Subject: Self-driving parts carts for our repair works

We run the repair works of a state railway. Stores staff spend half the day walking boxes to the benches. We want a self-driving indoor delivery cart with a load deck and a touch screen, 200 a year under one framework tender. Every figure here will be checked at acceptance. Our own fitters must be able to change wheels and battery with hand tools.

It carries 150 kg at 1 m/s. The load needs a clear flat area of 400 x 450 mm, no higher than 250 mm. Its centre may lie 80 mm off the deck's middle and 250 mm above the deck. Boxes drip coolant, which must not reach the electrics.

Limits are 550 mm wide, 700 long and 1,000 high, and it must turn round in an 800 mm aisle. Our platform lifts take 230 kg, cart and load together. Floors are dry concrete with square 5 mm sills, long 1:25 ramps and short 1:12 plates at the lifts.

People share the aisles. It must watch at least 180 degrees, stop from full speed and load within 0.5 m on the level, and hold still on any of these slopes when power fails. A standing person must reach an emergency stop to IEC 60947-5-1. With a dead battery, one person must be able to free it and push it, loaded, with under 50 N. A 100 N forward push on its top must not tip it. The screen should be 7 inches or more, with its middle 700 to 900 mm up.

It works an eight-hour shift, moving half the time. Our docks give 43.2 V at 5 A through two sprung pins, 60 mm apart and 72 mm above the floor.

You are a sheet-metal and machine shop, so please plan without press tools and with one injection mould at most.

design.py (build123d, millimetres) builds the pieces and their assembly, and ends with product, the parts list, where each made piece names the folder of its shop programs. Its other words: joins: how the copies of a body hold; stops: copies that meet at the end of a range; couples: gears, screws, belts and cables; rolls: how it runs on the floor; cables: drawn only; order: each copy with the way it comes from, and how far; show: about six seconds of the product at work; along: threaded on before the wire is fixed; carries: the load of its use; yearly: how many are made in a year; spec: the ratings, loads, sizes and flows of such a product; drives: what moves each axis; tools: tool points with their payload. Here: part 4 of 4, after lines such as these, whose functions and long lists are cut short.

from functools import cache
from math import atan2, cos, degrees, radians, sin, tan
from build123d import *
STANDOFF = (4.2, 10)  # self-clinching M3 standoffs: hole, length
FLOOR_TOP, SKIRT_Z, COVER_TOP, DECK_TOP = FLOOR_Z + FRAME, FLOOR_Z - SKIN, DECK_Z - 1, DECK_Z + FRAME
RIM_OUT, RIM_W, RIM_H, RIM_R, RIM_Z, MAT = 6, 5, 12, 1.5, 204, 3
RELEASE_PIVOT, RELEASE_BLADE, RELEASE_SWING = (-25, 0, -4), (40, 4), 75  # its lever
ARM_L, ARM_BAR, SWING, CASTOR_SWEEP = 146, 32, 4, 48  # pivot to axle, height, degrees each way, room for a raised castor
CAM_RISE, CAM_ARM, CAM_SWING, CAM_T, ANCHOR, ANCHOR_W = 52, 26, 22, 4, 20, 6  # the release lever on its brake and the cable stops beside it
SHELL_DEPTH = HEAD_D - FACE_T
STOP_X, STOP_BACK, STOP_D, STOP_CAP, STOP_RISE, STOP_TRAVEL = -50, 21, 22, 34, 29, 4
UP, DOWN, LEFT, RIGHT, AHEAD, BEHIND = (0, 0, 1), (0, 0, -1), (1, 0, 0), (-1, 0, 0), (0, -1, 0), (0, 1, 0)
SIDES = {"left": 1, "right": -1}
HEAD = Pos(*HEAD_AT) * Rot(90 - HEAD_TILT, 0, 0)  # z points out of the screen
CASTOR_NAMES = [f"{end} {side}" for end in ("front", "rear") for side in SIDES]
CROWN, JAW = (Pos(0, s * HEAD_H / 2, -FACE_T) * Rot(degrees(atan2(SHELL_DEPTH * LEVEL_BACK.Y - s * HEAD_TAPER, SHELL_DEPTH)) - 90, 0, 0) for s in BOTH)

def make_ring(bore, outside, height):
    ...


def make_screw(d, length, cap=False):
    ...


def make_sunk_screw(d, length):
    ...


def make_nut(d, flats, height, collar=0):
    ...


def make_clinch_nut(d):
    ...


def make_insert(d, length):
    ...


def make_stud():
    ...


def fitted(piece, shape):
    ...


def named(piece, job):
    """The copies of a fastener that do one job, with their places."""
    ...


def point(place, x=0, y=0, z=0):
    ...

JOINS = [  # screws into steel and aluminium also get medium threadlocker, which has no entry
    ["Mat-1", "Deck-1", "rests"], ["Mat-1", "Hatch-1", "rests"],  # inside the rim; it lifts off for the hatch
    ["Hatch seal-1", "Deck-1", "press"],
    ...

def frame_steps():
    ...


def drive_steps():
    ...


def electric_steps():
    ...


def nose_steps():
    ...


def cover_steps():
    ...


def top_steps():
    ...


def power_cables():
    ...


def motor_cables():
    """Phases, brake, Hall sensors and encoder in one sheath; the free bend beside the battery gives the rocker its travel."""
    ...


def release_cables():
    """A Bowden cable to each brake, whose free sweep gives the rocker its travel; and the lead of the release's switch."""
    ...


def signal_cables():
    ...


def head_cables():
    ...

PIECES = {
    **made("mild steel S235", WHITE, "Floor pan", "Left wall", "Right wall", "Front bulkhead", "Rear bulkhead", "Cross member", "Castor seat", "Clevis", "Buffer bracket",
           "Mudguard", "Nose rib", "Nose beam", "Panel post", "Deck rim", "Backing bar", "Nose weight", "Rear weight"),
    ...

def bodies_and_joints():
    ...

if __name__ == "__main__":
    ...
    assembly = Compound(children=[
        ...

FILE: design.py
        *fitted("Black screw M3x10", make_screw(3, 10)),  # Black screw M3x10
        *fitted("Hatch screw", make_sunk_screw(4, 10)),  # Hatch screw
        *fitted("Deck screw", make_sunk_screw(6, 12)),  # Deck screw
        *fitted("Screw M4x10", make_screw(4, 10)),  # Screw M4x10
        *fitted("Screw M4x12", make_screw(4, 12)),  # Screw M4x12
        *fitted("Screw M5x8", make_screw(5, 8)),  # Screw M5x8
        *fitted("Screw M5x12", make_screw(5, 12)),  # Screw M5x12
        *fitted("Screw M6x12", make_screw(6, 12)),  # Screw M6x12
        *fitted("Screw M6x20", make_screw(6, 20)),  # Screw M6x20
        *fitted("Clamp screw", make_screw(5, 30, cap=True)),  # Clamp screw
        *fitted("Sensor screw", make_screw(2, 5, cap=True)),  # Sensor screw
        *fitted("Clinch nut M3", make_clinch_nut(3)),  # Clinch nut M3
        *fitted("Clinch nut M4", make_clinch_nut(4)),  # Clinch nut M4
        *fitted("Clinch nut M5", make_clinch_nut(5)),  # Clinch nut M5
        *fitted("Clinch nut M6", make_clinch_nut(6)),  # Clinch nut M6
        *fitted("Board standoff", make_ring(3, *STANDOFF)),  # Board standoff
        *fitted("Light stud", make_stud()),  # Light stud
        *fitted("Light nut", make_nut(3, 5.5, 2.4, 1.6)),  # Light nut
        *fitted("Insert M2", make_insert(2, 3)),  # Insert M2
        *fitted("Insert M3", make_insert(3, 4)),  # Insert M3
        *fitted("Insert M4", make_insert(4, 6)),  # Insert M4
    ])

product = {
    "name": "Factory delivery robot with screen",
    "yearly": 200,
    "pieces": PIECES,
    **bodies_and_joints(),
    "joins": JOINS,
    "stops": [{"joint": f"{side} suspension", "at": at, "between": [buffer, f"{stop}-{k}"]} for k, side in enumerate(SIDES, 1)
              for buffer, at, stop in zip(named("Buffer", f"{side} arm"), (SWING, -SWING), ("Clevis", "Buffer bracket"))],
    # The lever in the rear face opens both brakes with no power at all (about 15 N at its tip), so the robot can be pushed: 13 N empty, 42 N with 150 kg.
    "couples": [{"follows": f"{side} brake cam", "drive": "brake release", "ratio": CAM_SWING / RELEASE_SWING, "cable": True} for side in SIDES],
    # With 150 kg: the brakes give 286 N, hold on 8 degrees, and stop it from 1 m/s in 0.4 m on the level and 0.6 m down 3 degrees.
    # It climbs 2.7 degrees steadily and a short 1:12 ramp on peak torque, and takes a square 6 mm sill at 0.4 m/s and a 12 mm threshold, bevelled 1:2, at 0.3 m/s.
    # 150 kg stand anywhere within 190 mm of the deck's middle; on the move their centre stays within 100 mm of it and 300 mm of the mat.
    # Empty, the frame holds 108 N m forward against the 81 N m of a 100 N push on the head, and the braked tyres slide from about 90 N.
    "drives": [{"joint": f"{side} drive", "by": [f"Motor stator-{k}", f"Motor magnet ring-{k}"], "rated": 5, "peak": 12, "speed": 820, "brake": True} for k, side in enumerate(SIDES, 1)],
    "rolls": {"along": AHEAD, "wheels": [*([f"{side} drive", f"Tyre-{k}"] for k, side in enumerate(SIDES, 1)), *([f"{name} roll", f"Castor wheel-{k}"] for k, name in enumerate(CASTOR_NAMES, 1))]},
    "tools": [{"on": "Mat-1", "at": [0, 0, DECK_TOP + MAT], "payload_kg": 150}],
    "carries": [{"on": ["Mat-1"], "newtons": 1470}],
    # 38.4 V, 30 A: battery, its plug (the isolator, under the hatch), 30 A fuse, contactor, servo driver (6 mm2); each motor with its Hall sensors, encoder and brake on one driver channel, 14 A peak.
    # 38.4 V, 3.5 A: from the 10 A fuse (1.25 mm2, JST VH) to the power board and its slow 5 A fuse; the power button switches its converters.
    # 38.4 V, 1 A: through the power board's relay and a 2 A fuse to the driver's two brake outputs (18 W each to release, 5 W to hold).
    # 38.4 V, 1.8 A for a moment: through that relay, 22 ohm and a diode to precharge the driver; the lead has a 2 A fuse at the driver's end.
    # 43.2 V, 5 A: from the charging socket or the dock contacts (1.25 mm2), through the power board's diodes and 7 A fuse, to the battery.
    # 12 V A, 3 A, power board: through a 3 A fuse to the computer, which feeds the lidar and, over USB, the three depth cameras.
    # 12 V B, 3 A, power board: 2.5 A fuse to the display board; 1.25 A fuse to the control board, and there 0.5 A to both light bars and 0.5 A to the stop loop with the relays' and contactor's coils.
    # 5 V, 0.2 A, control board: its logic, inertial sensor, ultrasonic sensors, dock receiver.
    # Stop button: its two contacts break the feed and the return of the contactor's coil and the brake relay, and with them the driver's enable; the brakes close, as on any loss of power.
    # Brake release: its switch lies in series with the stop button, so the drives stay off while the lever holds the brakes open.
    # A self-holding relay keeps all off until a reset on the screen; the controller reads both contacts and the contactor's mirror contact before it gives one.
    # The controller reads the battery over CAN and the voltage at socket and dock; it doesn't drive while the socket is fed.
    # The supply stays under 60 V, so the frame has no protective earth, and the boards are insulated from it; the mains charger is outside the robot.
    # Display board: screen, face sensor, speakers and antennas; Ethernet to the computer.
    "cables": [*power_cables(), *motor_cables(), *release_cables(), *signal_cables(), *head_cables()],
    "order": [*frame_steps(), *nose_steps(), *drive_steps(), *electric_steps(), *cover_steps(), *top_steps()],  # cables are laid as their units go in, but have no steps
    "show": [
        {"move": {"power": 2.5}, "seconds": 0.3},
        {"light": True, "seconds": 0.3},
        {"move": {"roll": 700}, "seconds": 2.4},
        {"move": {f"{name} swivel": 180 for name in CASTOR_NAMES}, "seconds": 0.6},
        {"move": {"roll": 0}, "seconds": 2},
        {"move": {"stop": STOP_TRAVEL}, "seconds": 0.3},
        {"move": {"brake release": RELEASE_SWING}, "seconds": 0.4},
    ],
    "spec": {"grams": 64000, "volts": 38.4, "run_hours": 8,
             "loads": [{"on": "Head shell-1", "newtons": 100, "way": AHEAD, "at": point(HEAD * CROWN, y=SHELL_DEPTH)}]},  # a hand pushes it by the head
}
